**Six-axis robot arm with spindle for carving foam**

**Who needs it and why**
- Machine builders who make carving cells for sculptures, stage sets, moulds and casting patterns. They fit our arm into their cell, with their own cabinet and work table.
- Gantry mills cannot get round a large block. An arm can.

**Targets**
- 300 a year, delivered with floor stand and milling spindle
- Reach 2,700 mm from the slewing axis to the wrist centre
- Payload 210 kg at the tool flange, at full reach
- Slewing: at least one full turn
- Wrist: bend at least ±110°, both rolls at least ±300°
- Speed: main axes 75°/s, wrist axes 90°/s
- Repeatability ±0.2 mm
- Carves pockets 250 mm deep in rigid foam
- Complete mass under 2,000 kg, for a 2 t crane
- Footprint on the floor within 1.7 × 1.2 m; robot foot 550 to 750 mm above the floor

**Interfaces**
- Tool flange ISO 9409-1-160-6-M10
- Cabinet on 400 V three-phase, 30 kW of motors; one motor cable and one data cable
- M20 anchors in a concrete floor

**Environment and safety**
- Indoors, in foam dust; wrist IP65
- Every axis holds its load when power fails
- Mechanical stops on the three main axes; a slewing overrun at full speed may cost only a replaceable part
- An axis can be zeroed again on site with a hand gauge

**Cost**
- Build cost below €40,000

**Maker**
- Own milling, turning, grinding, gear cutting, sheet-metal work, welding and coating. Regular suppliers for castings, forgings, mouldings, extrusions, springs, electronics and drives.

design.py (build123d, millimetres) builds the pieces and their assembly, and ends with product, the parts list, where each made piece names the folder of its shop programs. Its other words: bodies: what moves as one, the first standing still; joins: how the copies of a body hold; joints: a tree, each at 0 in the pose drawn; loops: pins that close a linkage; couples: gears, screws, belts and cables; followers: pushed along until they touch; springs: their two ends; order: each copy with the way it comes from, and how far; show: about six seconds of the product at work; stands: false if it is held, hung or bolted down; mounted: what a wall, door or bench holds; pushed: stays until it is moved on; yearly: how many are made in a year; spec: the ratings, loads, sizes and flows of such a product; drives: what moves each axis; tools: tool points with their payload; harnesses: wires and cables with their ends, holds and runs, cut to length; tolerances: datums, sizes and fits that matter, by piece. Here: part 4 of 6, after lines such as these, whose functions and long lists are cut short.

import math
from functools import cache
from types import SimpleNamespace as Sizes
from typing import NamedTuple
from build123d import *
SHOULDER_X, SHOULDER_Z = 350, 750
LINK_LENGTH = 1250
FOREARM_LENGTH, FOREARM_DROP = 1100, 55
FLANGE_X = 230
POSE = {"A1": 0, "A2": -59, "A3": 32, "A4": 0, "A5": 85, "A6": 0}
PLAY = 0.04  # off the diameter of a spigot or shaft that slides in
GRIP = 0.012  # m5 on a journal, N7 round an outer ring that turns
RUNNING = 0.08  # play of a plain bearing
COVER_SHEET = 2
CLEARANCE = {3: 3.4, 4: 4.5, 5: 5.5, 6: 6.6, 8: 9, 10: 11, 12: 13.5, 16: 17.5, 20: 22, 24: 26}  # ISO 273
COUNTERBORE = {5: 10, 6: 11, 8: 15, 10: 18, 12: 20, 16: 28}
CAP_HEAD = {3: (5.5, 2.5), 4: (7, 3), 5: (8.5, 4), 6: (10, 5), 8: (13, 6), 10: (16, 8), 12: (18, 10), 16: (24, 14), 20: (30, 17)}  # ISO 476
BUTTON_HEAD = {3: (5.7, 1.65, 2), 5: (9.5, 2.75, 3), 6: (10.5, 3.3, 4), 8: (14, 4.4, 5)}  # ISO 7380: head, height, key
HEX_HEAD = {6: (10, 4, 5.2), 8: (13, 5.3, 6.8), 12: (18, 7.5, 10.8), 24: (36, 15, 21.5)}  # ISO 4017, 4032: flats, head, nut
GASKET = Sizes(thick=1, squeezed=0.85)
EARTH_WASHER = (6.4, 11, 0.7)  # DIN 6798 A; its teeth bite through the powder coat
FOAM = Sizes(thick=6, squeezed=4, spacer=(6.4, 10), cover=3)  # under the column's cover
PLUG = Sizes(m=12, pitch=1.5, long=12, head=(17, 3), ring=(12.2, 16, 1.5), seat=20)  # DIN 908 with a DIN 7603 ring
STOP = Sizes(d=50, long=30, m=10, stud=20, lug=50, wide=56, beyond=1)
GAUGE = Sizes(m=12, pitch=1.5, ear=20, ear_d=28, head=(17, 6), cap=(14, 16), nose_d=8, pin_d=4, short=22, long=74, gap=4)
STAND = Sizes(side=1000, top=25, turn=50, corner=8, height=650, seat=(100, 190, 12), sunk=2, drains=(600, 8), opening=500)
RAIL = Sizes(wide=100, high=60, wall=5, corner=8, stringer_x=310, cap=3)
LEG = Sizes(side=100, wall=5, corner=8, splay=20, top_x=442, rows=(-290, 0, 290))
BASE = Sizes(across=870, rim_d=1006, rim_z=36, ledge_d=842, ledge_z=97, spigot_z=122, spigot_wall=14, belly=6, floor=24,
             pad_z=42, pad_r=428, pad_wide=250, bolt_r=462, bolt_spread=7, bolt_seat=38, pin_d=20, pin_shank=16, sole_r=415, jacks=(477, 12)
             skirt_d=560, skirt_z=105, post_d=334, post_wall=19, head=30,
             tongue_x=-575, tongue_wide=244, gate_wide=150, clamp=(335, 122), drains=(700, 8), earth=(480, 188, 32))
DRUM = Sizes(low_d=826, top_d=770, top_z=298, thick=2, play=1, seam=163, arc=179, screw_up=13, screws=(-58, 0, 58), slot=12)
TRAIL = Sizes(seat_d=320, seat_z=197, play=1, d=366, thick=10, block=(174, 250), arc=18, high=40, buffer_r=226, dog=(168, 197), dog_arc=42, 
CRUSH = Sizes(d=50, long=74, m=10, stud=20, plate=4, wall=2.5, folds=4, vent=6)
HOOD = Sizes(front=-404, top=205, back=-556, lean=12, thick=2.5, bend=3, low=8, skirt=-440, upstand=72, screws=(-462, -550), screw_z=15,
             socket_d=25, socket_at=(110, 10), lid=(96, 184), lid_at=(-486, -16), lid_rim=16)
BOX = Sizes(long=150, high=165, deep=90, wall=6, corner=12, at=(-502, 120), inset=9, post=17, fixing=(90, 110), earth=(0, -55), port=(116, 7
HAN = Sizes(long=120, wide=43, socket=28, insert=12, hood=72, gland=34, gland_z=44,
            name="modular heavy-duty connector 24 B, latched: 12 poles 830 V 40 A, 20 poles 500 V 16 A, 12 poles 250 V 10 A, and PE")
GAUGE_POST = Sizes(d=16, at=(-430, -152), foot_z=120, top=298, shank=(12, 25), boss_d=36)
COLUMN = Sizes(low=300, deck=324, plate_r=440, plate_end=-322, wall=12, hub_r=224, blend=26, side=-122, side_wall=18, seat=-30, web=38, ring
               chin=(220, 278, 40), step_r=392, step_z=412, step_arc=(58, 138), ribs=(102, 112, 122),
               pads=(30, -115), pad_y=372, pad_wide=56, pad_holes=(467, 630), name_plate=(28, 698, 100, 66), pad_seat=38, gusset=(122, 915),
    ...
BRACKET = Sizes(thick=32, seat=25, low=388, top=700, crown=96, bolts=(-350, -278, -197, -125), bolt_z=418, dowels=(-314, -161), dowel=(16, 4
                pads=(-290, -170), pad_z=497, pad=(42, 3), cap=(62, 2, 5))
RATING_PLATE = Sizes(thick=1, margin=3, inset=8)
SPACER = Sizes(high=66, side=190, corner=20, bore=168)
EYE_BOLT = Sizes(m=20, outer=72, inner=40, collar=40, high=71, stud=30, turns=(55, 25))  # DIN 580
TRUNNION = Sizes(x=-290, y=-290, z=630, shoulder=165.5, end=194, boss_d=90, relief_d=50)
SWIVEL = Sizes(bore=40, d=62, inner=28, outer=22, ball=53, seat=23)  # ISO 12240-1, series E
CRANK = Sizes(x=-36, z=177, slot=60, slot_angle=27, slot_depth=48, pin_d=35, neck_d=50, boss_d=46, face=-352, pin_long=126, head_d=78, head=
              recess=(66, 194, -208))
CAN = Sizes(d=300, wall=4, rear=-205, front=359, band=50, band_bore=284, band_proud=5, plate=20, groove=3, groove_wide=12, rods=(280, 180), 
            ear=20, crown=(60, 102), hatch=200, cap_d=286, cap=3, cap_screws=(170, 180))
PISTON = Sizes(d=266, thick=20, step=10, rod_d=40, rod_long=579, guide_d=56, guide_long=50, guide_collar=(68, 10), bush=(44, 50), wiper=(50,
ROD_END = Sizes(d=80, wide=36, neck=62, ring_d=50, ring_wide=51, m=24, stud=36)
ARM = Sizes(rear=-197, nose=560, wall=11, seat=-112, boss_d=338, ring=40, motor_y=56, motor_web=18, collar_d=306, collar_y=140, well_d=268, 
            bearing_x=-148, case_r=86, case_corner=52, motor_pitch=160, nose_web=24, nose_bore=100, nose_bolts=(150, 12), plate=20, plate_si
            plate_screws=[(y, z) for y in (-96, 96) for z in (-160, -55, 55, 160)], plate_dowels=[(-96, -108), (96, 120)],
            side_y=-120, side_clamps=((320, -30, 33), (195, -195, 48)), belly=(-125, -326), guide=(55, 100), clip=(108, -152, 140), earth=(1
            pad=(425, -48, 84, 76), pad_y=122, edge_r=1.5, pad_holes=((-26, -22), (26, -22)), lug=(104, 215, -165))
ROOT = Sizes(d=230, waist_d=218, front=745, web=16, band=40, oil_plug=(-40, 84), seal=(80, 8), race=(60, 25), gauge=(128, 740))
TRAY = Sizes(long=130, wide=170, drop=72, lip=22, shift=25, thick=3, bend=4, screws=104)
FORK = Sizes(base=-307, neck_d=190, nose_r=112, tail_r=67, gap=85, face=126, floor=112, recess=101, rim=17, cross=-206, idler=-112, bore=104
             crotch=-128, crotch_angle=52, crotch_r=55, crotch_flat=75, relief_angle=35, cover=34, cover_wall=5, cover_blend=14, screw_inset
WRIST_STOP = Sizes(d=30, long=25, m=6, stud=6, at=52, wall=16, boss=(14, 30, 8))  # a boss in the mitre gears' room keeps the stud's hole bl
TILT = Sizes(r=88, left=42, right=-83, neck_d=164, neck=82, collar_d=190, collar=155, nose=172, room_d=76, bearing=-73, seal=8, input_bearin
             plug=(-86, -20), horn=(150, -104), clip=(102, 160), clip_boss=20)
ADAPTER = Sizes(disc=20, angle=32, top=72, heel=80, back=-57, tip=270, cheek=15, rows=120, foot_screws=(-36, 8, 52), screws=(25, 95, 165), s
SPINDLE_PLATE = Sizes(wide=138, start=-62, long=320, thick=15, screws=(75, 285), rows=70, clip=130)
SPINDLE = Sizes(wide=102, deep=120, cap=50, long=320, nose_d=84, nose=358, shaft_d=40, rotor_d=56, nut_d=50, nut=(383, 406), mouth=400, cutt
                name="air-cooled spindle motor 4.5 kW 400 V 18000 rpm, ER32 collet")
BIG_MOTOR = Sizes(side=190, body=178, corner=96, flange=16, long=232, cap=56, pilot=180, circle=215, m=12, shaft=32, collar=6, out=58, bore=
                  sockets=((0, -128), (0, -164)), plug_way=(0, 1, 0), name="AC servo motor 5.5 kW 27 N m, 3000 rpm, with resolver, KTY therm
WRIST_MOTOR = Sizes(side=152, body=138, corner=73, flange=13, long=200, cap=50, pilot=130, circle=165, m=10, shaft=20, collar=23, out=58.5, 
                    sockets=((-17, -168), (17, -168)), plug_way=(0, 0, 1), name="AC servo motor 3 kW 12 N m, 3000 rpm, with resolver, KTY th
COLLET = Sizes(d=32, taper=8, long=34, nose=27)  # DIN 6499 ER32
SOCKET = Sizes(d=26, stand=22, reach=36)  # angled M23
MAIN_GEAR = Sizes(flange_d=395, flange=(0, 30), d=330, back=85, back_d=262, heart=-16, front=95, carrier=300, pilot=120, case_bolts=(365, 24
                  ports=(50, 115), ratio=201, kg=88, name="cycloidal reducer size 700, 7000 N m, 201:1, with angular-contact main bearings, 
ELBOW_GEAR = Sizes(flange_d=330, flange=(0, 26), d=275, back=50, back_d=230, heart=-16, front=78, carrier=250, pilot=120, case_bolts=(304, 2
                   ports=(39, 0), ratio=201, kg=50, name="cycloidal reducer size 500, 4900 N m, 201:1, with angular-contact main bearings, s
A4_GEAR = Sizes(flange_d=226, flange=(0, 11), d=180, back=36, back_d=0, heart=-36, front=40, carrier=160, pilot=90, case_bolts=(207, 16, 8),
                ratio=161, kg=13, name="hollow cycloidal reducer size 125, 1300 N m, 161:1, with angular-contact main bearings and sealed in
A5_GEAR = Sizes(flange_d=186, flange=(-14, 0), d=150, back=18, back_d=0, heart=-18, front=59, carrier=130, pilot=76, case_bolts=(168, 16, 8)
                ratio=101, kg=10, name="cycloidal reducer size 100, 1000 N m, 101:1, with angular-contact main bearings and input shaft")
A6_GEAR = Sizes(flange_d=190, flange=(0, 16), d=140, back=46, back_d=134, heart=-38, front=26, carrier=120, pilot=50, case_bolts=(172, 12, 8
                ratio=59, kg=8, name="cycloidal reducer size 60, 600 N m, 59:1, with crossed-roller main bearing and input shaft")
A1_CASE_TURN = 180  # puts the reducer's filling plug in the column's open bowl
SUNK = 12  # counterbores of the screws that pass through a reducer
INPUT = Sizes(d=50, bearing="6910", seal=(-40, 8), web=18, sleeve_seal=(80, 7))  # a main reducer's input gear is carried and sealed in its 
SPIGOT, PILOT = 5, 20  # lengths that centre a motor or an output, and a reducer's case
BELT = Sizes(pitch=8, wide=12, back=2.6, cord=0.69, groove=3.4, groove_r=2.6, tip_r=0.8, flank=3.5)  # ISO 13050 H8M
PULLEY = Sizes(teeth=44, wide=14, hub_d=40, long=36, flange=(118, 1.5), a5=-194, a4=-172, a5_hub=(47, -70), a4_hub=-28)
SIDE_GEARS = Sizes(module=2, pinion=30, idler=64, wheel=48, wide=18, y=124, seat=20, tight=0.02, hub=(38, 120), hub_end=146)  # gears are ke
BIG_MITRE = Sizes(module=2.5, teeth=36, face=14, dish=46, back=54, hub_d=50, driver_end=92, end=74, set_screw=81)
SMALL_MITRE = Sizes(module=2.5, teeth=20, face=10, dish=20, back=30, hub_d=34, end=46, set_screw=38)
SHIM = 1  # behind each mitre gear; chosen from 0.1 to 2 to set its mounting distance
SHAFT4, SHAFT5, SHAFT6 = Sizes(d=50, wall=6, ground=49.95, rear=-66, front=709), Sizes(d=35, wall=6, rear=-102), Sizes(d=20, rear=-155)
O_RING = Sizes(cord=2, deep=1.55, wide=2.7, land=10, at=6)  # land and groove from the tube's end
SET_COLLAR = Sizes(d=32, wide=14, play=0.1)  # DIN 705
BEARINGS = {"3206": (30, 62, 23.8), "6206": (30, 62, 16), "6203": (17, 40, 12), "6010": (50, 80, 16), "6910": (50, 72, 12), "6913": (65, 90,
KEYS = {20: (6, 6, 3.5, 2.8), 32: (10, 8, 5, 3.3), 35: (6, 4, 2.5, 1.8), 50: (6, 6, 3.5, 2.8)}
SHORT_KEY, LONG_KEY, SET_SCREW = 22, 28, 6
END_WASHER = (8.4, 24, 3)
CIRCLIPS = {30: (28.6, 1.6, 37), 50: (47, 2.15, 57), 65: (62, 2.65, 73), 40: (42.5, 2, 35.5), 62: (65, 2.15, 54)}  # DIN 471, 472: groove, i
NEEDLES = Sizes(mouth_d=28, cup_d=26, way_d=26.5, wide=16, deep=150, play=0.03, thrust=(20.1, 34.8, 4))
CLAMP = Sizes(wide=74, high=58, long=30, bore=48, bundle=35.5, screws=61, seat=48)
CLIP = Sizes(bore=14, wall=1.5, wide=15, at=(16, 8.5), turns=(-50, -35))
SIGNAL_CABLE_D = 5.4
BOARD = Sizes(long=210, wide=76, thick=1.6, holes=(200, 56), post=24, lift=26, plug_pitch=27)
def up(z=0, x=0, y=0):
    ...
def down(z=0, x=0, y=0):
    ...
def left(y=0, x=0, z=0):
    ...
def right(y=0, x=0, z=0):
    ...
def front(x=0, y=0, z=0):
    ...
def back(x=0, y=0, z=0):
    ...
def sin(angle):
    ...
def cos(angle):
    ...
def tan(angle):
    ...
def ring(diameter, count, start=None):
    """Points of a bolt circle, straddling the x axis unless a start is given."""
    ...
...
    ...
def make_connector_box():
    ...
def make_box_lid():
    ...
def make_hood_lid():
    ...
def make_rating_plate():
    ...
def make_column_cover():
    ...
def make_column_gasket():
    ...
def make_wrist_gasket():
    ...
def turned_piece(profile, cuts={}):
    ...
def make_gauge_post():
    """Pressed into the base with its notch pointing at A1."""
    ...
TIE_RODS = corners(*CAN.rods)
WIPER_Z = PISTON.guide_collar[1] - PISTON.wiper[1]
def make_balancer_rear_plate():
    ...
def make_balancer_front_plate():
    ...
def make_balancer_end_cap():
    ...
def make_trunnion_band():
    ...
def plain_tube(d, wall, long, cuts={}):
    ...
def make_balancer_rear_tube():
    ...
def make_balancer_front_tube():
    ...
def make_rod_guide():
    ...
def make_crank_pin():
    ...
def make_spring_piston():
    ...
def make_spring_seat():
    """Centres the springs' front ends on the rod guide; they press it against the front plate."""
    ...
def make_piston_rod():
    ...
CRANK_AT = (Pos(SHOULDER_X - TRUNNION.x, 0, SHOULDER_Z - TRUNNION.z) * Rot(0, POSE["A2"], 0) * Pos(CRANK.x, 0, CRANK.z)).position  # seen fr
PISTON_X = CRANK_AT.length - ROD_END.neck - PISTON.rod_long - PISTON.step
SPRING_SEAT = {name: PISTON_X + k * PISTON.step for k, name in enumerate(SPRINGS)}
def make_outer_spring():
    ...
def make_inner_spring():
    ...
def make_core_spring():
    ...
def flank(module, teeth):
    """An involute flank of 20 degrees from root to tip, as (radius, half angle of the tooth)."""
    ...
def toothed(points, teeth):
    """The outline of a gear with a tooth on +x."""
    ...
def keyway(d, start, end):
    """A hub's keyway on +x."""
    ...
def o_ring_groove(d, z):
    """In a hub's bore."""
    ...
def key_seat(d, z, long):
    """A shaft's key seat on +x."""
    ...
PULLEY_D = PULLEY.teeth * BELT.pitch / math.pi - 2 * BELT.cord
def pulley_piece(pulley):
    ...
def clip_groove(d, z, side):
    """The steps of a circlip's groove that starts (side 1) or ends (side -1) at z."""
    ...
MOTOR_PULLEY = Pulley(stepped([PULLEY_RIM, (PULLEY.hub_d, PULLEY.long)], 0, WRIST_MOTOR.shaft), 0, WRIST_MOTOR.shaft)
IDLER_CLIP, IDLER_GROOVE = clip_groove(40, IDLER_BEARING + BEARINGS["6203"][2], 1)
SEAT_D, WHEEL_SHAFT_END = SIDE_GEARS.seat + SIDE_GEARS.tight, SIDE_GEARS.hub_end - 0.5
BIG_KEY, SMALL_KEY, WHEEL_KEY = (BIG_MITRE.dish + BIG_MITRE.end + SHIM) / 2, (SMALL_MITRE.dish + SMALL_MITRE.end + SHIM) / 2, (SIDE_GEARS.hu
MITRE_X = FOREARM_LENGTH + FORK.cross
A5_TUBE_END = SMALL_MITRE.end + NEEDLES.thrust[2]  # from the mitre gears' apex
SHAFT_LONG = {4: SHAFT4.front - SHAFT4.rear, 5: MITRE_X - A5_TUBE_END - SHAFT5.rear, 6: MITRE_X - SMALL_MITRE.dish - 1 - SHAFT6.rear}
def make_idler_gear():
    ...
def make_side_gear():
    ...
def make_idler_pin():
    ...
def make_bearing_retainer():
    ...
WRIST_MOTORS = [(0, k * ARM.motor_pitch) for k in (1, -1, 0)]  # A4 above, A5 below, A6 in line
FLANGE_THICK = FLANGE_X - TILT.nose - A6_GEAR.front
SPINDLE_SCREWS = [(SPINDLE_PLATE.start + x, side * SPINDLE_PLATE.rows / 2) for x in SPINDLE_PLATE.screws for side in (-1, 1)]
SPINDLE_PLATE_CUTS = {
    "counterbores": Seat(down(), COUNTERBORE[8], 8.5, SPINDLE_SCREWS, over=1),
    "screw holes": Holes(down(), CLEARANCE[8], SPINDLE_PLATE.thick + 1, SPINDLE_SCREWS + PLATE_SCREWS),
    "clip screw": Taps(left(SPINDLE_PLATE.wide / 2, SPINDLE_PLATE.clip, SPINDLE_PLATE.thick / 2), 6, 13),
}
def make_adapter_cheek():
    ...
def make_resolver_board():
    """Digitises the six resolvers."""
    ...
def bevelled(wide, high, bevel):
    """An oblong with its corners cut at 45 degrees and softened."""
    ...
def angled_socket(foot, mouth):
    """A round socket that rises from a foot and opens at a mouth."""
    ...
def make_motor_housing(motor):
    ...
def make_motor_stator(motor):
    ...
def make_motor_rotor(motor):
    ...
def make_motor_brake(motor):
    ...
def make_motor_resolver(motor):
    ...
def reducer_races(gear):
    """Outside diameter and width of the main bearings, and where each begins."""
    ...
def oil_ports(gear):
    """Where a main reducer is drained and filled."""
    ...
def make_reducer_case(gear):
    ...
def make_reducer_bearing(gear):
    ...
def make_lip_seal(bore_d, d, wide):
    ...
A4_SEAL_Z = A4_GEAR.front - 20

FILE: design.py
def make_reducer_output(gear):
    g, m = gear, gear.out_bolts[2]
    with BuildPart() as output:
        turned(stepped([(g.carrier, g.front), (g.pilot - PLAY, g.front + SPIGOT)], g.heart))
        bore(up(), g.bore + RUNNING, g.heart, g.front + (SPIGOT if g is A4_GEAR else -12))
        if g is A4_GEAR:
            bore(up(), INPUT.sleeve_seal[0], A4_SEAL_Z, g.front + SPIGOT)
        if g is A5_GEAR:
            bore(up(), g.bore + 13, -0.1, 20.1)
        if g.back_d:
            bore(up(g.front), m, -2 * m, 0, out_bolts(g))
        else:
            bore(up(), CLEARANCE[m], g.heart, g.front, out_bolts(g))
            bore(up(g.heart), COUNTERBORE[m], 0, SUNK, out_bolts(g))
    return output.part


DRAW_BOLT_Z = BIG_MOTOR.out + 1 + INPUT.web


def make_input_gear(gear, motor_z):
    """The input of a main reducer, keyed to its motor and drawn onto the shaft's collar by a bolt; z = 0 is the motor's flange."""
    end = motor_z + gear.front - 16
    with BuildPart() as pinion:
        turned(stepped([(INPUT.d, motor_z + gear.heart - 1), (gear.bore, end)], BIG_MOTOR.collar, [(BIG_MOTOR.shaft, BIG_MOTOR.out + 1), (CLEARANCE[8], DRAW_BOLT_Z), (COUNTERBORE[8], end)]))
        keyway(BIG_MOTOR.shaft, 0, BIG_MOTOR.out + 1)
    return pinion.part


def make_motor_pulley(flange_on):
    d, thick = PULLEY.flange
    with BuildPart() as pulley:
        add(pulley_piece(MOTOR_PULLEY))
        boss(flange_on, d, 0, thick, bore=d - 24)
    return pulley.part


def make_toothed_belt():
    """Its back, without the teeth."""
    loop = lambda grow: contour([(0, y, PULLEY_D / 2) for y in (0, ARM.motor_pitch)], grow)
    with BuildPart() as belt:
        slab(loop(BELT.back) - loop(0), up((PULLEY.wide - BELT.wide) / 2), 0, BELT.wide)
    return belt.part


A4_TUBE_END = SHAFT4.front - ROOT.front
A4_KEYWAY_END = A4_TUBE_END - O_RING.land
A4_MOUTH, A4_SET_SCREW = A4_KEYWAY_END - 39, A4_KEYWAY_END - 19


def make_a4_input():
    with BuildPart() as sleeve:
        turned(stepped([(A4_GEAR.bore, A4_GEAR.front - 10)], A4_MOUTH, [(SHAFT4.d, A4_TUBE_END + 1), (SHAFT5.d + 6, A4_GEAR.front - 10)]))
        keyway(SHAFT4.d, A4_MOUTH, A4_KEYWAY_END)
        o_ring_groove(SHAFT4.d, A4_TUBE_END - O_RING.at)
        bore(back(0, 0, A4_SET_SCREW), 6, 0, A4_GEAR.bore)
    return sleeve.part


def make_a5_input():
    with BuildPart() as shaft:
        turned(stepped([(A5_GEAR.bore, FORK.recess - 20), (A5_GEAR.bore + 12, FORK.recess), (A5_GEAR.bore, SIDE_GEARS.hub[1]), (SEAT_D, WHEEL_SHAFT_END)], TILT.left + 16))
        bore(up(SIDE_GEARS.hub_end), 8, -19, 0)
        machined({"key seat": key_seat(SIDE_GEARS.seat, WHEEL_KEY, SHORT_KEY)})
    return shaft.part


INPUT_CLIP, INPUT_GROOVE = clip_groove(30, TILT.input_bearing, -1)


def make_a6_input():
    """The mitre gear's thrust goes through a circlip into the bearing, and through another into the tilt housing."""
    steps = [(SEAT_D, SMALL_MITRE.end), (29.8, INPUT_CLIP), INPUT_GROOVE, (30 + GRIP, INPUT_BEARING_END), (A6_GEAR.bore, TILT.nose + 10)]
    return turned_piece(stepped(steps, SMALL_MITRE.dish + 0.5), {"key seat": key_seat(SIDE_GEARS.seat, SMALL_KEY, SHORT_KEY)})


def make_mitre_gear(mitre, bore_d, end, set_screw=None, sealed=False):
    """One of a lapped pair, with the apex of its cones at the origin."""
    cone = mitre.module * mitre.teeth / math.sqrt(2)
    lift = lambda height: 45 + math.degrees(math.atan(height / cone))
    points = [(cone * tan(lift(r - cone)), half * math.sqrt(2)) for r, half in flank(mitre.module, mitre.teeth * math.sqrt(2))]
    spot = lambda distance, height: (2 * (distance + height) * sin(45), (distance - height) * cos(45))
    toe, tall = cone - mitre.face, 1.5 * mitre.module
    outline = toothed(points, mitre.teeth)
    with BuildPart() as gear:
        loft([Pos(0, 0, z) * outline.face().scale(z / cone, about=(0, 0, 0)) for z in (toe / 2, mitre.back)], ruled=True)
        turned([(0, mitre.dish), (2 * (toe / cos(45) - mitre.dish) if mitre is SMALL_MITRE else mitre.hub_d, mitre.dish), *([] if mitre is SMALL_MITRE else [spot(toe, -tall)]), spot(toe, tall),
                spot(cone, tall), (2 * (cone / cos(45) - mitre.back), mitre.back), (0, mitre.back)], mode=Mode.INTERSECT)
        boss(up(), mitre.hub_d + GRIP, mitre.back, end)
        bore(up(), bore_d, 0, end)
        keyway(round(bore_d), A5_TUBE_END + O_RING.land if sealed else 0, end)
        if sealed:
            o_ring_groove(round(bore_d), A5_TUBE_END + O_RING.at)
        if set_screw:
            bore(back(0, 0, set_screw), 6, 0, mitre.hub_d)
    return gear.part


SPINDLE_SOCKET = (left(SPINDLE.wide / 2, *SPINDLE.socket), up(SPINDLE.socket[1] + SOCKET.reach, SPINDLE.socket[0], SPINDLE.wide / 2 + SOCKET.stand))
SPINDLE_TAPS = Taps(front(SPINDLE.deep / 2), 8, 16, [(y, x - SPINDLE_PLATE.start) for x, y in SPINDLE_SCREWS])
COLLET_TAPER = [(COLLET.d - 2 * COLLET.long * tan(COLLET.taper), SPINDLE.mouth - COLLET.long), (COLLET.d, SPINDLE.mouth)]
COLLET_NOSE = [(COLLET.d, SPINDLE.mouth + 1), (COLLET.nose, SPINDLE.nut[1])]


def make_spindle_body():
    s = SPINDLE
    with BuildPart() as body:
        slab(bevelled(s.deep - 2, s.wide - 2, 14), up(), s.cap, 0, draft=3)
        slab(bevelled(s.deep, s.wide, 10), up(), s.cap, s.long)
        turned(stepped([(s.nose_d + 12, s.long + 8), (s.nose_d, s.nose)], s.long, edge=2))
        slab(oblong(-36, 36, s.cap - 20, s.cap + 100, 8), back(-s.deep / 2), -6, 26, draft=5)  # terminal box
        angled_socket(*SPINDLE_SOCKET)
        for d in (32, 52, 72):  # fan grille
            boss(up(), d + 10, 0, 3, bore=d, mode=Mode.SUBTRACT)
        with BuildSketch(up(s.cap + 70)):
            with Locations(*[(x, side * s.wide / 2) for x in (-30, -10, 10, 30) for side in (-1, 1)]):
                Rectangle(6, 5)
        extrude(amount=s.long - s.cap - 80, mode=Mode.SUBTRACT)
        bore(up(), s.shaft_d + RUNNING, s.cap, s.nose)
        bore(up(), s.rotor_d + 1, s.cap + 40, s.long - 60)
        bore(SPINDLE_TAPS.plane, SPINDLE_TAPS.m, -SPINDLE_TAPS.depth, 0, SPINDLE_TAPS.at)
    return body.part


def make_spindle_rotor():
    s = SPINDLE
    with BuildPart() as rotor:
        turned(stepped([(s.shaft_d, s.cap + 44), (s.rotor_d, s.long - 64), (s.shaft_d, s.mouth)], s.cap + 4, edge=1))
        turned([(0, s.mouth - COLLET.long), *COLLET_TAPER, (0, s.mouth)], mode=Mode.SUBTRACT)
        bore(up(s.nut[1]), COLLET_TAPER[0][0], -s.grip, 0)
    return rotor.part


def make_collet():
    shrunk = SPINDLE.cutter_d - PLAY
    return turned_piece([(shrunk, SPINDLE.mouth - COLLET.long), *COLLET_TAPER, *COLLET_NOSE, (shrunk, SPINDLE.nut[1])])


def make_collet_nut():
    s = SPINDLE
    with BuildPart() as nut:
        turned([(s.shaft_d, s.nut[0]), (s.nut_d, s.nut[0], 1), (s.nut_d, s.nut[1], 3), *COLLET_NOSE[::-1], (s.shaft_d, s.mouth + 1)])
        bore(up(), 5, s.nut[0] + 8, s.nut[1], ring(s.nut_d + 1, 6))
    return nut.part


def make_cutter():
    s = SPINDLE
    with BuildPart() as cutter:
        turned([(0, 0), (s.cutter_d, 0), (s.cutter_d, s.cutter, s.cutter_d / 2 - 1), (0, s.cutter)])
        bore(up(), s.cutter_d / 2, s.cutter / 2, s.cutter, ring(s.cutter_d - 2, 3))
    return cutter.part


# ================================================================ bought: standard parts
def shank(m, long):
    return [(0, -long), (0.8 * m, -long), (m, 0.1 * m - long), (m, 0)]


@cache
def make_cap_screw(m, long):
    head, key = CAP_HEAD[m]
    with BuildPart() as screw:
        turned([*shank(m, long), (head, 0), (head, 0.9 * m), (head - 0.2 * m, m), (0, m)])
        hexagon(key, 0.45 * m, m, Mode.SUBTRACT)
    return screw.part


@cache
def make_button_screw(m, long):
    head, high, key = BUTTON_HEAD[m]
    with BuildPart() as screw:
        turned([*shank(m, long), (head, 0), (head, high, 0.85 * high), (0, high)])
        hexagon(key, 0.35 * high, high, Mode.SUBTRACT)
    return screw.part


def make_hex_bolt(m, long):
    across, high, _ = HEX_HEAD[m]
    with BuildPart() as bolt:
        turned([*shank(m, long), (across, 0), (1.2 * across, 0.15 * high), (1.2 * across, 0.85 * high), (across - 1, high), (0, high)])
        hexagon(across, -long, high, Mode.INTERSECT)
    return bolt.part


@cache
def make_nut(m):
    across, _, high = HEX_HEAD[m]
    with BuildPart() as nut:
        turned([(m, 0), (across - 0.5, 0), (1.2 * across, 0.14 * high), (1.2 * across, 0.86 * high), (across - 0.5, high), (m, high)])
        hexagon(across, 0, high, Mode.INTERSECT)
    return nut.part


@cache
def make_ring(bore_d, d, thick):
    """A washer, bush or bearing ring."""
    return plain_tube(d, (d - bore_d) / 2, thick)


@cache
def make_pin(d, long):
    return turned_piece(stepped([(d, long)], edge=d / 10))


def make_locating_pin(sword=False):
    """Pressed into the stand up to its shoulder; the sword pin bears only on two lands, at +x and -x."""
    d, long = BASE.pin_d, 50
    with BuildPart() as pin:
        turned(stepped([(BASE.pin_shank + PLAY, 0), (d - (RUNNING if sword else PLAY), long)], -d, edge=2))
        for side in (1, -1) if sword else ():
            slab(polygon([(x, side * y) for x, y in ((-d / 2, 2), (0, d / 3), (d / 2, 2), (d / 2, d), (-d / 2, d))]), up(), 0, long, Mode.SUBTRACT)
    return pin.part


def make_set_screw():
    with BuildPart() as screw:
        turned([*shank(6, SET_SCREW), (0, 0)])
        hexagon(3, -2.3, 0, Mode.SUBTRACT)
    return screw.part


def swivel_ball(d, wide, mode=Mode.ADD):
    with BuildSketch(Plane.XZ) as section:
        Circle(d / 2)
        add(oblong(0, d, -wide / 2, wide / 2), mode=Mode.INTERSECT)
    revolve(section.sketch, Axis.Z, mode=mode)


def make_swivel_inner_ring():
    with BuildPart() as ball:
        swivel_ball(SWIVEL.ball, SWIVEL.inner)
        bore(up(), SWIVEL.bore, -SWIVEL.inner, SWIVEL.inner)
    return ball.part


def make_swivel_outer_ring():
    with BuildPart() as cup:
        turned(stepped([(SWIVEL.d, SWIVEL.outer / 2)], -SWIVEL.outer / 2))
        swivel_ball(SWIVEL.ball + RUNNING, SWIVEL.inner, Mode.SUBTRACT)
    return cup.part


def make_bearing_cap():
    d, thick, deep = BRACKET.cap
    return turned_piece(stepped([(TRUNNION.relief_d + 2 * PLAY, 0), (d, thick)], -deep, [(TRUNNION.relief_d - 2 * thick, 0), (0, thick)]))


def make_gauge_cartridge(reach):
    """With its dust cap on and its pin at rest."""
    g, nose = GAUGE, [(GAUGE.nose_d, 2 - reach), (GAUGE.nose_d, -GAUGE.ear)] if reach > GAUGE.short else []
    with BuildPart() as cartridge:
        turned([(0, -reach), (g.pin_d, -reach, g.pin_d / 2 - 0.1), (g.pin_d, 2 - reach), *nose, *shank(g.m, g.ear)[1:], (g.cap[0], 0), (*g.cap, 2), (0, g.cap[1])])
        hexagon(g.head[0], 0, g.head[1])
    return cartridge.part


def make_seal_race():
    """Hardened and plunge-ground; it is larger than the keys that pass the seal before it."""
    return turned_piece(stepped([ROOT.race], 0, SHAFT4.d, edge=1.5))


def make_set_collar():
    with BuildPart() as collar:
        turned(stepped([(SET_COLLAR.d, SET_COLLAR.wide)], 0, SHAFT6.d + PLAY))
        bore(back(0, 0, SET_COLLAR.wide / 2), 6, 0, SET_COLLAR.d)
    return collar.part


def make_tie_rod():
    return turned_piece(stepped([(CAN.rod_m, 0)], -CAN.rod_long, edge=0.6))


def ball_track(name, play=0, mode=Mode.ADD):
    bore_d, d, wide = BEARINGS[name]
    with Locations((0, 0, wide / 2)):
        Torus((d + bore_d) / 4, 0.14 * (d - bore_d) + play, mode=mode)


def inner_ring(name):
    bore_d, d, wide = BEARINGS[name]
    with BuildPart() as race:
        boss(up(), bore_d + 0.32 * (d - bore_d), 0, wide, bore=bore_d)
        ball_track(name, RUNNING, Mode.SUBTRACT)
    return race.part


def outer_ring(name):
    """With the seals, and the balls as one ring"""
    bore_d, d, wide = BEARINGS[name]
    inside, land = bore_d + 0.32 * (d - bore_d) + RUNNING, d - 0.3 * (d - bore_d)
    with BuildPart() as race:
        turned([(d, 0), (d, wide), (land, wide), (land, wide - 0.3), (inside, wide - 0.3), (inside, 0.3), (land, 0.3), (land, 0)])
        ball_track(name)
    return race.part


@cache
def make_circlip(d):
    groove_d, wide, other_d = CIRCLIPS[d]
    with BuildPart() as clip:
        boss(up(), max(groove_d, other_d), 0, wide - 0.1, bore=min(groove_d, other_d))
        slab(oblong(0, d, -d / 12, d / 12), up(), 0, wide, Mode.SUBTRACT)
    return clip.part


def make_o_ring(d):
    """Drawn round, as it is sold."""
    with BuildPart() as seal:
        Torus((d + O_RING.cord) / 2, O_RING.cord / 2)
    return seal.part


@cache
def make_key(long, shaft_d=SIDE_GEARS.seat):
    wide, tall, _, _ = KEYS[shaft_d]
    with BuildPart() as key:
        with BuildSketch():
            SlotOverall(long, wide)
        extrude(amount=tall)
    return key.part


def make_eye_bolt():
    e = EYE_BOLT
    with BuildPart() as eye:
        turned([*shank(e.m, e.stud), (e.collar, 0), (e.collar, 6), (e.collar - 14, 12), (0, 12)])
        with Locations(right(0, 0, e.high - e.outer / 2 + 2)):
            Torus((e.outer + e.inner) / 4, (e.outer - e.inner) / 4)
    return eye.part


def make_swivel_eye():
    """Its ring turns on a captive screw into the line of the pull."""
    e = EYE_BOLT
    with BuildPart() as eye:
        turned([*shank(e.m, e.stud), (e.collar - 2, 0), (e.collar - 2, 16, 3), (0, 16)])
        with Locations(right(0, 0, e.outer / 2 + 6)):
            Torus((e.outer + e.inner) / 4, (e.outer - e.inner) / 4)
    return eye.part


def make_crush_buffer():
    """A corrugated tube between two plates."""
    c, fold = CRUSH, (CRUSH.long - 2 * CRUSH.plate) / CRUSH.folds
    tube = [(c.d - 2 - 6 * (k % 2), c.plate + k * fold / 2) for k in range(2 * c.folds + 1)]
    with BuildPart() as buffer:
        turned([*shank(c.m, c.stud), (c.d, 0), (c.d, c.plate), *tube, (c.d, c.long - c.plate), (c.d, c.long, 2), (0, c.long)])
        turned([(0, c.plate), *((d - 2 * c.wall, z) for d, z in tube), (c.vent, c.long - c.plate), (c.vent, c.long), (0, c.long)], mode=Mode.SUBTRACT)
    return buffer.part


def make_buffer(size):
    return turned_piece([*shank(size.m, size.stud), (size.d, 0), (size.d, size.long, 4), (0, size.long)])


def make_oil_plug():
    with BuildPart() as plug:
        turned([*shank(PLUG.m, PLUG.long), (PLUG.head[0], 0), PLUG.head, (0, PLUG.head[1])])
        hexagon(6, -3, PLUG.head[1], Mode.SUBTRACT)
    return plug.part


def make_rod_end():
    """Its eye lies at the origin about z, its stud toward -x."""
    e = ROD_END
    with BuildPart() as end:
        turned(stepped([(e.d, e.wide / 2)], -e.wide / 2, edge=2))
        turned(stepped([(e.wide - 2, e.neck), (e.m, e.neck + e.stud)]), back())
        bore(up(), e.ring_d + RUNNING, -e.wide, e.wide)
    return end.part


def make_cable_clamp(bore_d):
    """A two-shell clamp, closed; the cables run along y."""
    c = CLAMP
    with BuildPart() as clamp:
        slab(polygon([(-c.wide / 2, 0), (c.wide / 2, 0), (c.wide / 2, c.seat), (c.bore / 2 + 1, c.seat), (c.bore / 2 - 4, c.high, 6), (4 - c.bore / 2, c.high, 6), (-c.bore / 2 - 1, c.seat), (-c.wide / 2, c.seat)]), right(), -c.long / 2, c.long / 2)
        bore(right(0, 0, c.high / 2), bore_d, -c.long, c.long)
        bore(up(), CLEARANCE[6], 0, c.high, CLAMP_SCREWS)
    return clamp.part


def make_cable_clip():
    """A P-clip that grips the conduit of the spindle's cable along x."""
    c = CLIP
    with BuildPart() as clip:
        boss(front(0, *c.at), c.bore + 2 * c.wall - 0.2, -c.wide / 2, c.wide / 2)
        slab(oblong(-c.wide / 2, c.wide / 2, -7, c.at[0]), up(), 0, c.wall)
        bore(front(0, *c.at), c.bore + 0.1, -c.wide, c.wide)
        bore(up(), CLEARANCE[6], 0, c.wall)
    return clip.part


BOARD_PLUGS = [(k - 3) * BOARD.plug_pitch for k in range(7)]


def make_entry_strip():
    """Its conductive grommets end the cables' screens on the column. Drawn free; its bare slot squeezes it by a sixth."""
    with BuildPart() as strip:
        slab(panel(*(side + 4 for side in COLUMN.bay_slot), 7), up(), 0, 10)
        bore(up(), SIGNAL_CABLE_D, 0, 10, [(x, 0) for x in BOARD_PLUGS])
    return strip.part


def make_power_socket():
    with BuildPart() as socket:
        slab(panel(HAN.long + 20, HAN.wide, 4), up(), 0, 4)
        slab(panel(HAN.long, HAN.wide, 5), up(), 4, HAN.socket)
        slab(panel(BOX.window[0] - 2, BOX.window[1] - 2, 6), up(), -HAN.insert, 0)
        bore(up(), CLEARANCE[4], 0, 4, corners(*BOX.socket_screws))
    return socket.part


def make_power_plug():
    """The hood of the cabinet's motor cable; its gland points along +x."""
    with BuildPart() as plug:
        slab(polygon([(-HAN.long / 2, 0), (HAN.long / 2, 0), (HAN.long / 2, HAN.hood, 6), (-HAN.long / 4, HAN.hood, 20), (-HAN.long / 2, HAN.hood - 24, 10)]), right(), -HAN.wide / 2, HAN.wide / 2)
        turned(stepped([(34, 10), (38, 22), (30, HAN.gland)], edge=1), front(HAN.long / 2, 0, HAN.gland_z))
        boss(right(0, 0, 10), 9, -HAN.wide / 2 - 5, HAN.wide / 2 + 5, [(-22, 0), (22, 0)])
    return plug.part


def make_data_socket():
    """An M23 panel socket."""
    return turned_piece(stepped([(22, -12), (HOOD.socket_d, 0), (32, 3), (23, 20)], -18))


def make_socket_nut():
    with BuildPart() as nut:
        hexagon(30, 0, 4)
        bore(up(), HOOD.socket_d, 0, 4)
    return nut.part


# ================================================================ where things stand
def on(frame, plane, turn=0):
    return frame * plane.location * Rot(0, 0, turn)


def spots(frame, feature, lift=0):
    """A place over each hole of a feature."""
    return [frame * feature.plane.location * Pos(x, y, lift) for x, y in feature.at]


def keyed(frame, seat):
    return frame * seat.plane.location * Pos(0, 0, -seat.depth)


def set_on(frame, shaft_d, z):
    """A set screw whose tip bears on a shaft, opposite the key."""
    return on(frame, back(-shaft_d / 2 - SET_SCREW, 0, z))


def half_pitch(teeth):
    return 180 / teeth


FOOT = Pos(0, 0, STAND.height) * Rot(0, 0, 180)
STAND_AT = FOOT * Pos(0, 0, STAND.sunk - STAND.top) * Rot(0, 0, STAND.turn)
STAND_SIDES = [STAND_AT * Rot(0, 0, a) for a in (0, 180)]
BOX_AT = on(FOOT, BOX_SEAT)
MOTOR_SOCKET_AT = on(BOX_AT, BOX_SOCKET, 180)
DATA_SOCKET_AT = on(FOOT, HOOD_BACK) * Pos(*HOOD.socket_at)
HOOD_AT, POST_AT = FOOT * Pos(0, 0, HOOD.top - HOOD.thick), on(FOOT, GAUGE_FOOT, math.degrees(math.atan2(*GAUGE_POST.at[::-1])))
DRUM_AT, STRAP_AT = ([FOOT * Rot(0, 0, half - turn) for half in DRUM_HALVES] for turn in (0, 90))
DRUM_SCREW_AT = [on(FOOT, drum_spot(angle, DRUM.screw_up)) for angle in DRUM_SCREWS]
STRAP_SCREW_AT = [on(half, drum_spot(angle, up_slope)) for half in DRUM_AT for angle, up_slope, _ in DRUM_HALF.slots[len(DRUM.screws):]]
TRAIL_AT = FOOT * Pos(0, 0, TRAIL.seat_z) * Rot(0, 0, TRAIL.dog_at + 180)
COLUMN_AT = FOOT * Rot(0, 0, POSE["A1"])
BRACKET_AT = on(COLUMN_AT, LEDGE)
DOG_AT = on(COLUMN_AT * Rot(0, 0, TRAIL.dog_at), A1_SEAT.offset(MAIN_GEAR.flange[1]))
A1_SCREW_AT = sorted(spots(COLUMN_AT, COLUMN_CUTS["A1 screws"], MAIN_GEAR.flange[1]), key=lambda p: (DOG_AT.inverse() * p).position.X)[: -len(DOG_SCREWS)]
SWIVEL_AT = [p for frame, cuts in ((COLUMN_AT, COLUMN_CUTS), (BRACKET_AT, BRACKET_CUTS)) for p in spots(frame, cuts["trunnion bore"], SWIVEL.outer / 2 - SWIVEL.seat)]
BOARD_AT = on(COLUMN_AT, BOARD_SEAT)
CAN_AT = COLUMN_AT * Pos(TRUNNION.x, TRUNNION.y, TRUNNION.z) * Rot(0, -math.degrees(math.atan2(CRANK_AT.Z, CRANK_AT.X)), 0) * front().location
LINK_AT = COLUMN_AT * Pos(SHOULDER_X, 0, SHOULDER_Z) * Rot(0, POSE["A2"], 0)
ARM_AT = LINK_AT * Pos(LINK_LENGTH, 0, 0) * Rot(0, POSE["A3"], 0)
FORK_AT = ARM_AT * Pos(FOREARM_LENGTH, 0, -FOREARM_DROP) * Rot(POSE["A4"], 0, 0)
TILT_AT = FORK_AT * Rot(0, POSE["A5"], 0)
TOOL_AT = TILT_AT * Pos(FLANGE_X, 0, 0) * Rot(POSE["A6"], 0, 0)
ROD_END_AT = CAN_AT * Pos(0, 0, CRANK_AT.length) * Rot(0, -90, 0)
ROD_GUIDE_AT = CAN_AT * Pos(0, 0, CAN.front + CAN.plate)
SHAFTS = on(ARM_AT, front(0, 0, -FOREARM_DROP))
SHAFT_AT = {n: SHAFTS * Pos(0, 0, s.rear) * Rot(0, 0, turn) for n, s, turn in ((4, SHAFT4, 0), (5, SHAFT5, 9 * half_pitch(BIG_MITRE.teeth)), (6, SHAFT6, half_pitch(SMALL_MITRE.teeth)))}
MITRE_AT = {n: on(SHAFT_AT[n], down(MITRE_X - s.rear)) for n, s in ((5, SHAFT5), (6, SHAFT6))}
WHEEL4_AT, WHEEL5_AT, COUPLING_AT = (SHAFT_AT[n] * Pos(0, 0, x - s.rear) for n, s, x in ((4, SHAFT4, PULLEY.a4), (5, SHAFT5, PULLEY.a5), (6, SHAFT6, PULLEY.a5)))
PLATE_AT, ROOT_AT = on(ARM_AT, ARM_REAR), on(ARM_AT, ARM_NOSE)
CASE_AT = {1: on(COLUMN_AT, A1_SEAT, A1_CASE_TURN), 2: on(COLUMN_AT, A2_SEAT), 3: on(ARM_AT, A3_SEAT), 4: SHAFTS * Pos(0, 0, ROOT.front), 5: on(FORK_AT, right(FORK.recess)), 6: on(TILT_AT, TILT_NOSE)}
OUTPUT_AT = {1: on(FOOT, A1_SEAT), 2: on(LINK_AT, right(COLUMN.seat)), 3: on(LINK_AT, right(ARM.seat, LINK_LENGTH)), 4: CASE_AT[4] * Rot(0, 0, POSE["A4"]),
             5: on(TILT_AT, right(FORK.recess)), 6: CASE_AT[6] * Rot(0, 0, POSE["A6"])}
REDUCERS = {1: MAIN_GEAR, 2: MAIN_GEAR, 3: ELBOW_GEAR, 4: A4_GEAR, 5: A5_GEAR, 6: A6_GEAR}
SPACER_AT = COLUMN_AT * Pos(0, 0, COLUMN.low + MAIN_GEAR.back)
MOTOR_BACK = {1: MAIN_GEAR.back + SPACER.high, 2: MAIN_GEAR.back, 3: ARM.motor_y - ARM.seat}

MOTOR_AT = {**{n: CASE_AT[n] * Pos(0, 0, -z) * Rot(0, 0, 180 - A1_CASE_TURN if n == 1 else 180) for n, z in MOTOR_BACK.items()},
            **{n: SHAFTS * Pos(*spot, ARM.rear - ARM.plate) for n, spot in zip((4, 5, 6), WRIST_MOTORS)}}
ROTOR_AT = {**MOTOR_AT, 6: MOTOR_AT[6] * Rot(0, 0, half_pitch(SMALL_MITRE.teeth))}
THRUST_AT = [SHAFT_AT[5] * Pos(0, 0, z) for z in (SHAFT_LONG[5], -NEEDLES.thrust[2])]
COLLAR_AT = SHAFT_AT[6] * Pos(0, 0, SHAFT5.rear - SHAFT6.rear - NEEDLES.thrust[2] - SET_COLLAR.wide - SET_COLLAR.play)
BIG, SMALL = (1, 2, 3), (4, 5, 6)
CHEEKS = [on(FORK_AT, side()) for side in (left, right)]
CROSS_AT = [side * Pos(FORK.cross, 0) for side in CHEEKS]
IDLER_AT = [side * Pos(FORK.idler, 0) * Rot(0, 0, half_pitch(SIDE_GEARS.idler)) for side in CHEEKS]
COVER_AT = [side * Pos(0, 0, FORK.face + GASKET.squeezed) for side in CHEEKS]
SIDE_SHAFTS = [*CROSS_AT, CHEEKS[1]]
A6_INPUT_AT = on(TILT_AT, front(), half_pitch(SMALL_MITRE.teeth) - POSE["A5"])
SMALL_MITRE_AT = [MITRE_AT[6], CROSS_AT[1], CHEEKS[1], A6_INPUT_AT]
END_WASHERS = [on(CROSS_AT[0], down(BIG_MITRE.dish)), *(side * Pos(0, 0, SIDE_GEARS.hub_end) for side in CHEEKS), *(ROTOR_AT[n] * Pos(0, 0, WRIST_MOTOR.collar + PULLEY.long) for n in (4, 5)),
               *(idler * Pos(0, 0, IDLER_CLIP) for idler in IDLER_AT)]
FLANGE_AT, DISC_AT = on(TOOL_AT, front(-FLANGE_THICK)), on(TOOL_AT, front())
SLOPE_AT = TOOL_AT * Pos(ADAPTER.heel, 0, ADAPTER.top) * Rot(0, ADAPTER.angle, 0)
ADAPTER_COVER_AT = on(TOOL_AT, down(ADAPTER.back))
SPINDLE_AT = SLOPE_AT * Pos(SPINDLE_PLATE.start, 0, SPINDLE_PLATE.thick + SPINDLE.deep / 2) * Rot(0, 90, 0)
CUTTER_AT = SPINDLE_AT * Pos(0, 0, SPINDLE.nut[1] - SPINDLE.grip)
TRAY_AT = on(ARM_AT, BELLY)
CLAMP_AT = [on(FOOT, BASE_CLAMP), *(on(COLUMN_AT, seat) for seat in (HANGER, *DECK_CLAMPS)), *(on(LINK_AT, seat) for seat in LINK_CLAMPS), *(on(ARM_AT, seat) for seat in ARM_CLAMPS), TRAY_AT * Pos(0, 0, TRAY.thick)]
CLIP_AT = [on(ARM_AT, CLIP_SEAT), on(ARM_AT, GUIDE_SEAT), on(TILT_AT, TILT_CLIP, CLIP.turns[0]), on(SLOPE_AT, SPINDLE_PLATE_CUTS["clip screw"].plane, CLIP.turns[1])]
PLUG_AT = [*(on(cover, OIL_PLUG_SEAT) for cover in COVER_AT), on(ROOT_AT, ROOT_PLUG), on(TILT_AT, TILT_PLUG), *(on(CASE_AT[n], port.plane) for n in BIG for port in oil_ports(REDUCERS[n]))]
CRUSH_AT, GUARD_SCREW_AT = [on(FOOT, seat) for seat in A1_BUFFERS], [on(COLUMN_AT, seat) for seat in GUARD_SCREWS]
BUFFER_AT = [on(frame, seat) for frame, seats in ((COLUMN_AT, A2_BUFFERS), (ARM_AT, A3_BUFFERS)) for seat in seats]
GAUGE_AT = [on(COLUMN_AT, A1_GAUGE), on(ARM_AT, A3_GAUGE), on(FORK_AT, A5_GAUGE), on(TILT_AT, A6_GAUGE)]
LONG_GAUGE_AT = [on(COLUMN_AT, A2_GAUGE), on(FORK_AT, A4_GAUGE)]
BOND_AT = {"base": on(FOOT, BASE_EARTH), "column": on(COLUMN_AT, COLUMN_EARTH), "link": on(LINK_AT, LINK_EARTH), "forearm": on(ARM_AT, ARM_EARTH)}
EARTH_AT = BOX_AT * Pos(*BOX.earth, BOX.wall)
STRIP_AT = on(COLUMN_AT, BAY_SLOT)


if __name__ == "__main__":
    rail, stringer, rail_cap, leg, sole = make_stand_rail(), make_stand_stringer(), make_rail_cap(), make_stand_leg(), make_stand_sole()
    housing, stator, rotor, brake, resolver = ({"big": make(BIG_MOTOR), "small": make(WRIST_MOTOR)} for make in (make_motor_housing, make_motor_stator, make_motor_rotor, make_motor_brake, make_motor_resolver))
    case, output, race = ({n: make(gear) for n, gear in REDUCERS.items() if n > 1} for make in (make_reducer_case, make_reducer_output, make_reducer_bearing))
    seal = {n: make_lip_seal(gear.carrier, reducer_races(gear)[0], 7) for n, gear in REDUCERS.items() if n > 1}
    races = lambda *axes: [CASE_AT[n] * Pos(0, 0, z) * race[axes[-1]] for n in axes for z in reducer_races(REDUCERS[n])[2]]
    seals = lambda *axes: [CASE_AT[n] * Pos(0, 0, REDUCERS[n].front - 10) * seal[axes[-1]] for n in axes]
    input_bearing, input_seal = make_ring(INPUT.d + RUNNING, *BEARINGS[INPUT.bearing][1:]), make_lip_seal(INPUT.d, BEARINGS[INPUT.bearing][1], INPUT.seal[1])
    swivel_ball_ring, swivel_cup, tie_rod, eye_bolt, foot_bolt = make_swivel_inner_ring(), make_swivel_outer_ring(), make_tie_rod(), make_eye_bolt(), make_hex_bolt(24, 65)
    buffer, pad, cartridge, long_cartridge = make_buffer(STOP), make_buffer(WRIST_STOP), make_gauge_cartridge(GAUGE.short), make_gauge_cartridge(GAUGE.long)
    drum_half, drum_strap, cable_clip, belt = make_drum_half(), make_drum_strap(), make_cable_clip(), make_toothed_belt()
    idler, side_gear, idler_pin, retainer = make_idler_gear(), make_side_gear(), make_idler_pin(), make_bearing_retainer()
    small_mitre = make_mitre_gear(SMALL_MITRE, SIDE_GEARS.seat, SMALL_MITRE.end - SHIM, SMALL_MITRE.set_screw)
    wrist_cover, wrist_gasket, oil_plug, adapter_cheek = make_wrist_cover(), make_wrist_gasket(), make_oil_plug(), make_adapter_cheek()
    shaft_bearing, idler_bearing, bundle_clamp, conduit_clamp = outer_ring("3206"), outer_ring("6203"), make_cable_clamp(CLAMP.bundle), make_cable_clamp(CLAMP.bore)
    set_screw, end_washer, crush_buffer = make_set_screw(), make_ring(*END_WASHER), make_crush_buffer()

    assembly = Compound(children=[
        STAND_AT * make_stand_top(),  # Stand top-1
        *[on(side, front(0, (STAND.side - RAIL.wide) / 2, -RAIL.high / 2)) * rail for side in STAND_SIDES],  # Stand rail
        *[on(side, left(0, RAIL.stringer_x, -RAIL.high / 2)) * stringer for side in STAND_SIDES],  # Stand stringer
        *[on(side, front(RAIL_LONG / 2, hand * (STAND.side - RAIL.wide) / 2, -RAIL.high / 2)) * rail_cap for side in STAND_SIDES for hand in (1, -1)],  # Rail cap
        *[side * Pos((LEG.top_x + SOLE_X) / 2, y, -LEG_RISE / 2) * Rot(0, -LEG.splay, 0) * leg for side in STAND_SIDES for y in LEG.rows],  # Stand leg
        *[side * Pos(SOLE_X, 0, -STAND_UNDER) * sole for side in STAND_SIDES],  # Stand sole
        FOOT * Pos(*FOOT_PINS[0]) * make_locating_pin(),  # Locating pin-1
        FOOT * Pos(*FOOT_PINS[1]) * Rot(0, 0, FOOT_CORNERS[0]) * make_locating_pin(sword=True),  # Diamond pin-1

        FOOT * make_base_frame(),  # Base frame-1
        *[p * make_ring(25, 44, 4) for p in spots(FOOT, BASE_CUTS["foot bolt seats"])],  # Foot washer
        *[p * foot_bolt for p in spots(FOOT, BASE_CUTS["foot bolt seats"], 4)],  # Foot bolt
        POST_AT * make_gauge_post(),  # Gauge post-1
        TRAIL_AT * make_trailing_ring(),  # Trailing ring-1
        TRAIL_AT * Pos(0, 0, TRAIL.thick) * make_trailing_block(),  # Trailing block-1
        *[p * crush_buffer for p in CRUSH_AT],  # Crush buffer
        *[p * drum_half for p in DRUM_AT],  # Drum half
        *[p * drum_strap for p in STRAP_AT],  # Drum strap
        *[p * make_button_screw(6, 16) for p in DRUM_SCREW_AT],  # Drum screw
        *[p * make_button_screw(5, 8) for p in STRAP_SCREW_AT],  # Strap screw
        HOOD_AT * make_junction_hood(),  # Junction hood-1
        *[p * make_button_screw(6, 12) for side in ("left", "right") for p in spots(FOOT, BASE_CUTS[f"{side} hood screws"], HOOD.thick)],  # Hood screw
        on(HOOD_AT, HOOD_CUTS["lid screws"].plane) * make_hood_lid(),  # Hood lid-1
        *[p * make_button_screw(5, 8) for p in spots(HOOD_AT, HOOD_CUTS["lid screws"], COVER_SHEET)],  # Hood lid screw
        DATA_SOCKET_AT * make_data_socket(),  # Data socket-1
        on(DATA_SOCKET_AT, down(-HOOD.thick)) * make_socket_nut(),  # Data socket nut-1
        BOX_AT * make_connector_box(),  # Connector box-1
        *[BOX_AT * Pos(x, y, BOX.wall) * make_cap_screw(6, 16) for x, y in corners(*BOX.fixing)],  # Box screw
        *[on(BOX_AT, down(-HOOD.thick, x, y)) * make_nut(6) for x, y in corners(*BOX.fixing)],  # Box nut
        EARTH_AT * make_cap_screw(6, 20),  # Earth screw-1
        on(EARTH_AT, down(-BOX.wall - HOOD.thick)) * make_ring(*EARTH_WASHER),  # Toothed washer-1
        on(EARTH_AT, down(-BOX.wall - HOOD.thick - EARTH_WASHER[2])) * make_nut(6),  # Earth nut-1
        BOX_AT * Pos(0, 0, BOX.deep) * make_box_lid(),  # Box lid-1
        *[p * make_button_screw(5, 12) for p in spots(BOX_AT, BOX_CUTS["lid screws"], COVER_SHEET)],  # Lid screw
        MOTOR_SOCKET_AT * make_power_socket(),  # Power socket-1
        *[p * make_cap_screw(4, 12) for p in spots(BOX_AT, BOX_CUTS["socket screws"], 4)],  # Socket screw
        MOTOR_SOCKET_AT * Pos(0, 0, HAN.socket) * make_power_plug(),  # Power plug-1

        *[CASE_AT[n] * case[2] for n in (1, 2)],  # Main reducer case
        *[OUTPUT_AT[n] * output[2] for n in (1, 2)],  # Main reducer output
        *races(1, 2),  # Main reducer bearing
        *seals(1, 2),  # Main reducer seal
        *[on(CASE_AT[n], down(MAIN_GEAR.heart - 1)) * input_bearing for n in (1, 2)],  # Main reducer input bearing
        *[on(CASE_AT[n], down(sum(INPUT.seal))) * input_seal for n in (1, 2)],  # Main reducer input seal
        CASE_AT[3] * case[3],  # A3 reducer case-1
        OUTPUT_AT[3] * output[3],  # A3 reducer output-1
        *races(3),  # A3 reducer bearing
        *seals(3),  # A3 reducer seal
        on(CASE_AT[3], down(ELBOW_GEAR.heart - 1)) * input_bearing,  # A3 reducer input bearing-1
        on(CASE_AT[3], down(sum(INPUT.seal))) * input_seal,  # A3 reducer input seal-1
        MOTOR_AT[1] * make_input_gear(MAIN_GEAR, MOTOR_BACK[1]),  # A1 input gear-1
        MOTOR_AT[2] * make_input_gear(MAIN_GEAR, MOTOR_BACK[2]),  # A2 input gear-1
        MOTOR_AT[3] * make_input_gear(ELBOW_GEAR, MOTOR_BACK[3]),  # A3 input gear-1
        *[MOTOR_AT[n] * Pos(0, 0, DRAW_BOLT_Z) * make_cap_screw(8, 35) for n in BIG],  # Draw bolt
        *[MOTOR_AT[n] * housing["big"] for n in BIG],  # Main motor housing
        *[MOTOR_AT[n] * stator["big"] for n in BIG],  # Main motor stator
        *[ROTOR_AT[n] * rotor["big"] for n in BIG],  # Main motor rotor
        *[MOTOR_AT[n] * brake["big"] for n in BIG],  # Main motor brake
        *[MOTOR_AT[n] * resolver["big"] for n in BIG],  # Main motor resolver

        COLUMN_AT * make_rotating_column(),  # Rotating column-1
        *[p * make_cap_screw(12, 50) for p in A1_SCREW_AT],  # A1 case screw
        COLUMN_AT * make_loop_guard(),  # Loop guard-1
        *[p * make_button_screw(6, 12) for p in GUARD_SCREW_AT],  # Guard screw
        DOG_AT * make_stop_dog(),  # Stop dog-1
        *[p * make_pin(*TRAIL.dowel) for p in spots(DOG_AT, DOG_CUTS["dowel holes"], -TRAIL.dowel_in)],  # Dog dowel
        *[p * make_cap_screw(12, 90) for p in spots(DOG_AT, DOG_CUTS["screw holes"])],  # Dog screw
        *[p * make_cap_screw(16, 55) for p in spots(FOOT, BASE_CUTS["output screw seats"])],  # A1 output screw
        SPACER_AT * make_motor_spacer(),  # Motor spacer-1
        *[p * make_cap_screw(12, 100) for p in spots(SPACER_AT, SPACER_CUTS["screw holes"], BIG_MOTOR.flange)],  # A1 motor screw
        *[p * make_cap_screw(12, 50) for p in spots(COLUMN_AT, COLUMN_CUTS["A2 screws"], MAIN_GEAR.flange[1])],  # A2 case screw
        *[on(MOTOR_AT[2], down(-BIG_MOTOR.flange, x, y)) * make_cap_screw(12, 35) for x, y in motor_bolts(BIG_MOTOR)],  # A2 motor screw
        *[COLUMN_AT * Pos(*spot) * Rot(0, 0, turn) * eye_bolt for spot, turn in zip(COLUMN.eyes, EYE_BOLT.turns)],  # Eye bolt
        *[p * buffer for p in BUFFER_AT],  # Stop buffer
        *[p * cartridge for p in GAUGE_AT],  # Gauge cartridge
        *[p * long_cartridge for p in LONG_GAUGE_AT],  # Long gauge cartridge
        on(COLUMN_AT, PLATE_PAD) * make_rating_plate(),  # Rating plate-1
        *[p * make_button_screw(3, 6) for p in spots(COLUMN_AT, COLUMN_CUTS["rating plate screws"], RATING_PLATE.thick)],  # Rating plate screw
        *[p * make_cap_screw(20, 25) for p in spots(COLUMN_AT, COLUMN_CUTS["fork pocket seats"], -COLUMN_CUTS["fork pocket seats"].depth)],  # Fork pocket screw
        BOARD_AT * make_resolver_board(),  # Resolver board-1
        *[p * make_cap_screw(3, 8) for p in spots(COLUMN_AT, COLUMN_CUTS["board screws"], BOARD.thick)],  # Board screw
        STRIP_AT * make_entry_strip(),  # Cable entry strip-1
        on(COLUMN_AT, BAY) * make_column_gasket(),  # Column gasket-1
        *[p * make_ring(*FOAM.spacer, FOAM.squeezed) for p in spots(COLUMN_AT, COLUMN_CUTS["cover screws"])],  # Cover spacer
        on(COLUMN_AT, BAY.offset(FOAM.squeezed)) * make_column_cover(),  # Column cover-1
        *[p * make_button_screw(6, 16) for p in spots(COLUMN_AT, COLUMN_CUTS["cover screws"], FOAM.squeezed + FOAM.cover)],  # Column cover screw

        BRACKET_AT * make_trunnion_bracket(),  # Trunnion bracket-1
        spots(BRACKET_AT, BRACKET_CUTS["fork pocket screws"])[1] * Rot(0, 0, 90) * make_swivel_eye(),  # Swivel eye-1
        *[p * make_cap_screw(16, 55) for p in spots(BRACKET_AT, BRACKET_CUTS["screw seats"])],  # Bracket screw
        *[p * make_pin(*BRACKET.dowel) for p in spots(COLUMN_AT, COLUMN_CUTS["bracket dowels"], -BRACKET.dowel[1] / 2 - 2)],  # Bracket dowel
        *[p * swivel_ball_ring for p in SWIVEL_AT],  # Trunnion bearing inner ring
        *[p * swivel_cup for p in SWIVEL_AT],  # Trunnion bearing outer ring
        BRACKET_AT * Pos(*BRACKET_BORE[0], BRACKET.thick) * make_bearing_cap(),  # Bearing cap-1
        CAN_AT * make_trunnion_band(),  # Trunnion band-1
        CAN_AT * Pos(0, 0, CAN.rear - CAN.groove) * make_balancer_rear_tube(),  # Balancer rear tube-1
        CAN_AT * Pos(0, 0, CAN.band / 2 - CAN.groove) * make_balancer_front_tube(),  # Balancer front tube-1
        CAN_AT * Pos(0, 0, CAN.rear - CAN.plate) * make_balancer_rear_plate(),  # Balancer rear plate-1
        on(CAN_AT, down(CAN.front + CAN.plate)) * make_balancer_front_plate(),  # Balancer front plate-1
        on(CAN_AT, down(CAN.rear - CAN.plate)) * make_balancer_end_cap(),  # Balancer end cap-1
        *[on(CAN_AT, down(CAN.rear - CAN.plate - CAN.cap, x, y)) * make_button_screw(8, 16) for x, y in corners(*CAN.cap_screws)],  # End cap screw
        *[CAN_AT * Pos(x, y, (CAN.rear + CAN.front + CAN.rod_long) / 2) * tie_rod for x, y in TIE_RODS],  # Tie rod
        *[on(CAN_AT, end) * Pos(x, y) * make_nut(CAN.rod_m) for end in (up(CAN.front + CAN.plate), down(CAN.rear - CAN.plate)) for x, y in TIE_RODS],  # Tie rod nut
        ROD_GUIDE_AT * make_rod_guide(),  # Rod guide-1
        on(ROD_GUIDE_AT, down(WIPER_Z)) * make_ring(PISTON.rod_d + RUNNING, *PISTON.bush),  # Rod bush-1
        on(ROD_GUIDE_AT, down(PISTON.guide_collar[1])) * make_lip_seal(PISTON.rod_d, *PISTON.wiper),  # Rod wiper-1
        on(CAN_AT, down(CAN.front)) * make_spring_seat(),  # Spring seat-1
        CAN_AT * Pos(0, 0, SPRING_SEAT["Outer"]) * make_outer_spring(),  # Outer spring-1
        CAN_AT * Pos(0, 0, SPRING_SEAT["Inner"]) * make_inner_spring(),  # Inner spring-1
        CAN_AT * Pos(0, 0, SPRING_SEAT["Core"]) * make_core_spring(),  # Core spring-1
        CAN_AT * Pos(0, 0, PISTON_X) * make_spring_piston(),  # Spring piston-1
        CAN_AT * Pos(0, 0, PISTON_X + PISTON.step) * make_piston_rod(),  # Piston rod-1
        on(CAN_AT, down(PISTON_X - PISTON.thick)) * make_cap_screw(20, 60),  # Piston screw-1
        ROD_END_AT * make_rod_end(),  # Rod end-1
        ROD_END_AT * Pos(0, 0, -ROD_END.ring_wide / 2) * make_ring(CRANK.pin_d, ROD_END.ring_d, ROD_END.ring_wide),  # Rod end ring-1

        LINK_AT * make_link_arm(),  # Link arm-1
        *[p * make_cap_screw(16, 55) for p in spots(LINK_AT, LINK_CUTS["hub screw seats"])],  # A2 output screw
        *[p * make_cap_screw(12, 45) for p in spots(LINK_AT, LINK_CUTS["head screw seats"])],  # A3 output screw
        on(LINK_AT, CRANK_FACE) * make_crank_pin(),  # Crank pin-1
        *[p * make_cap_screw(6, 20) for p in spots(LINK_AT, LINK_CUTS["crank pin screws"], CRANK.head)],  # Crank pin screw
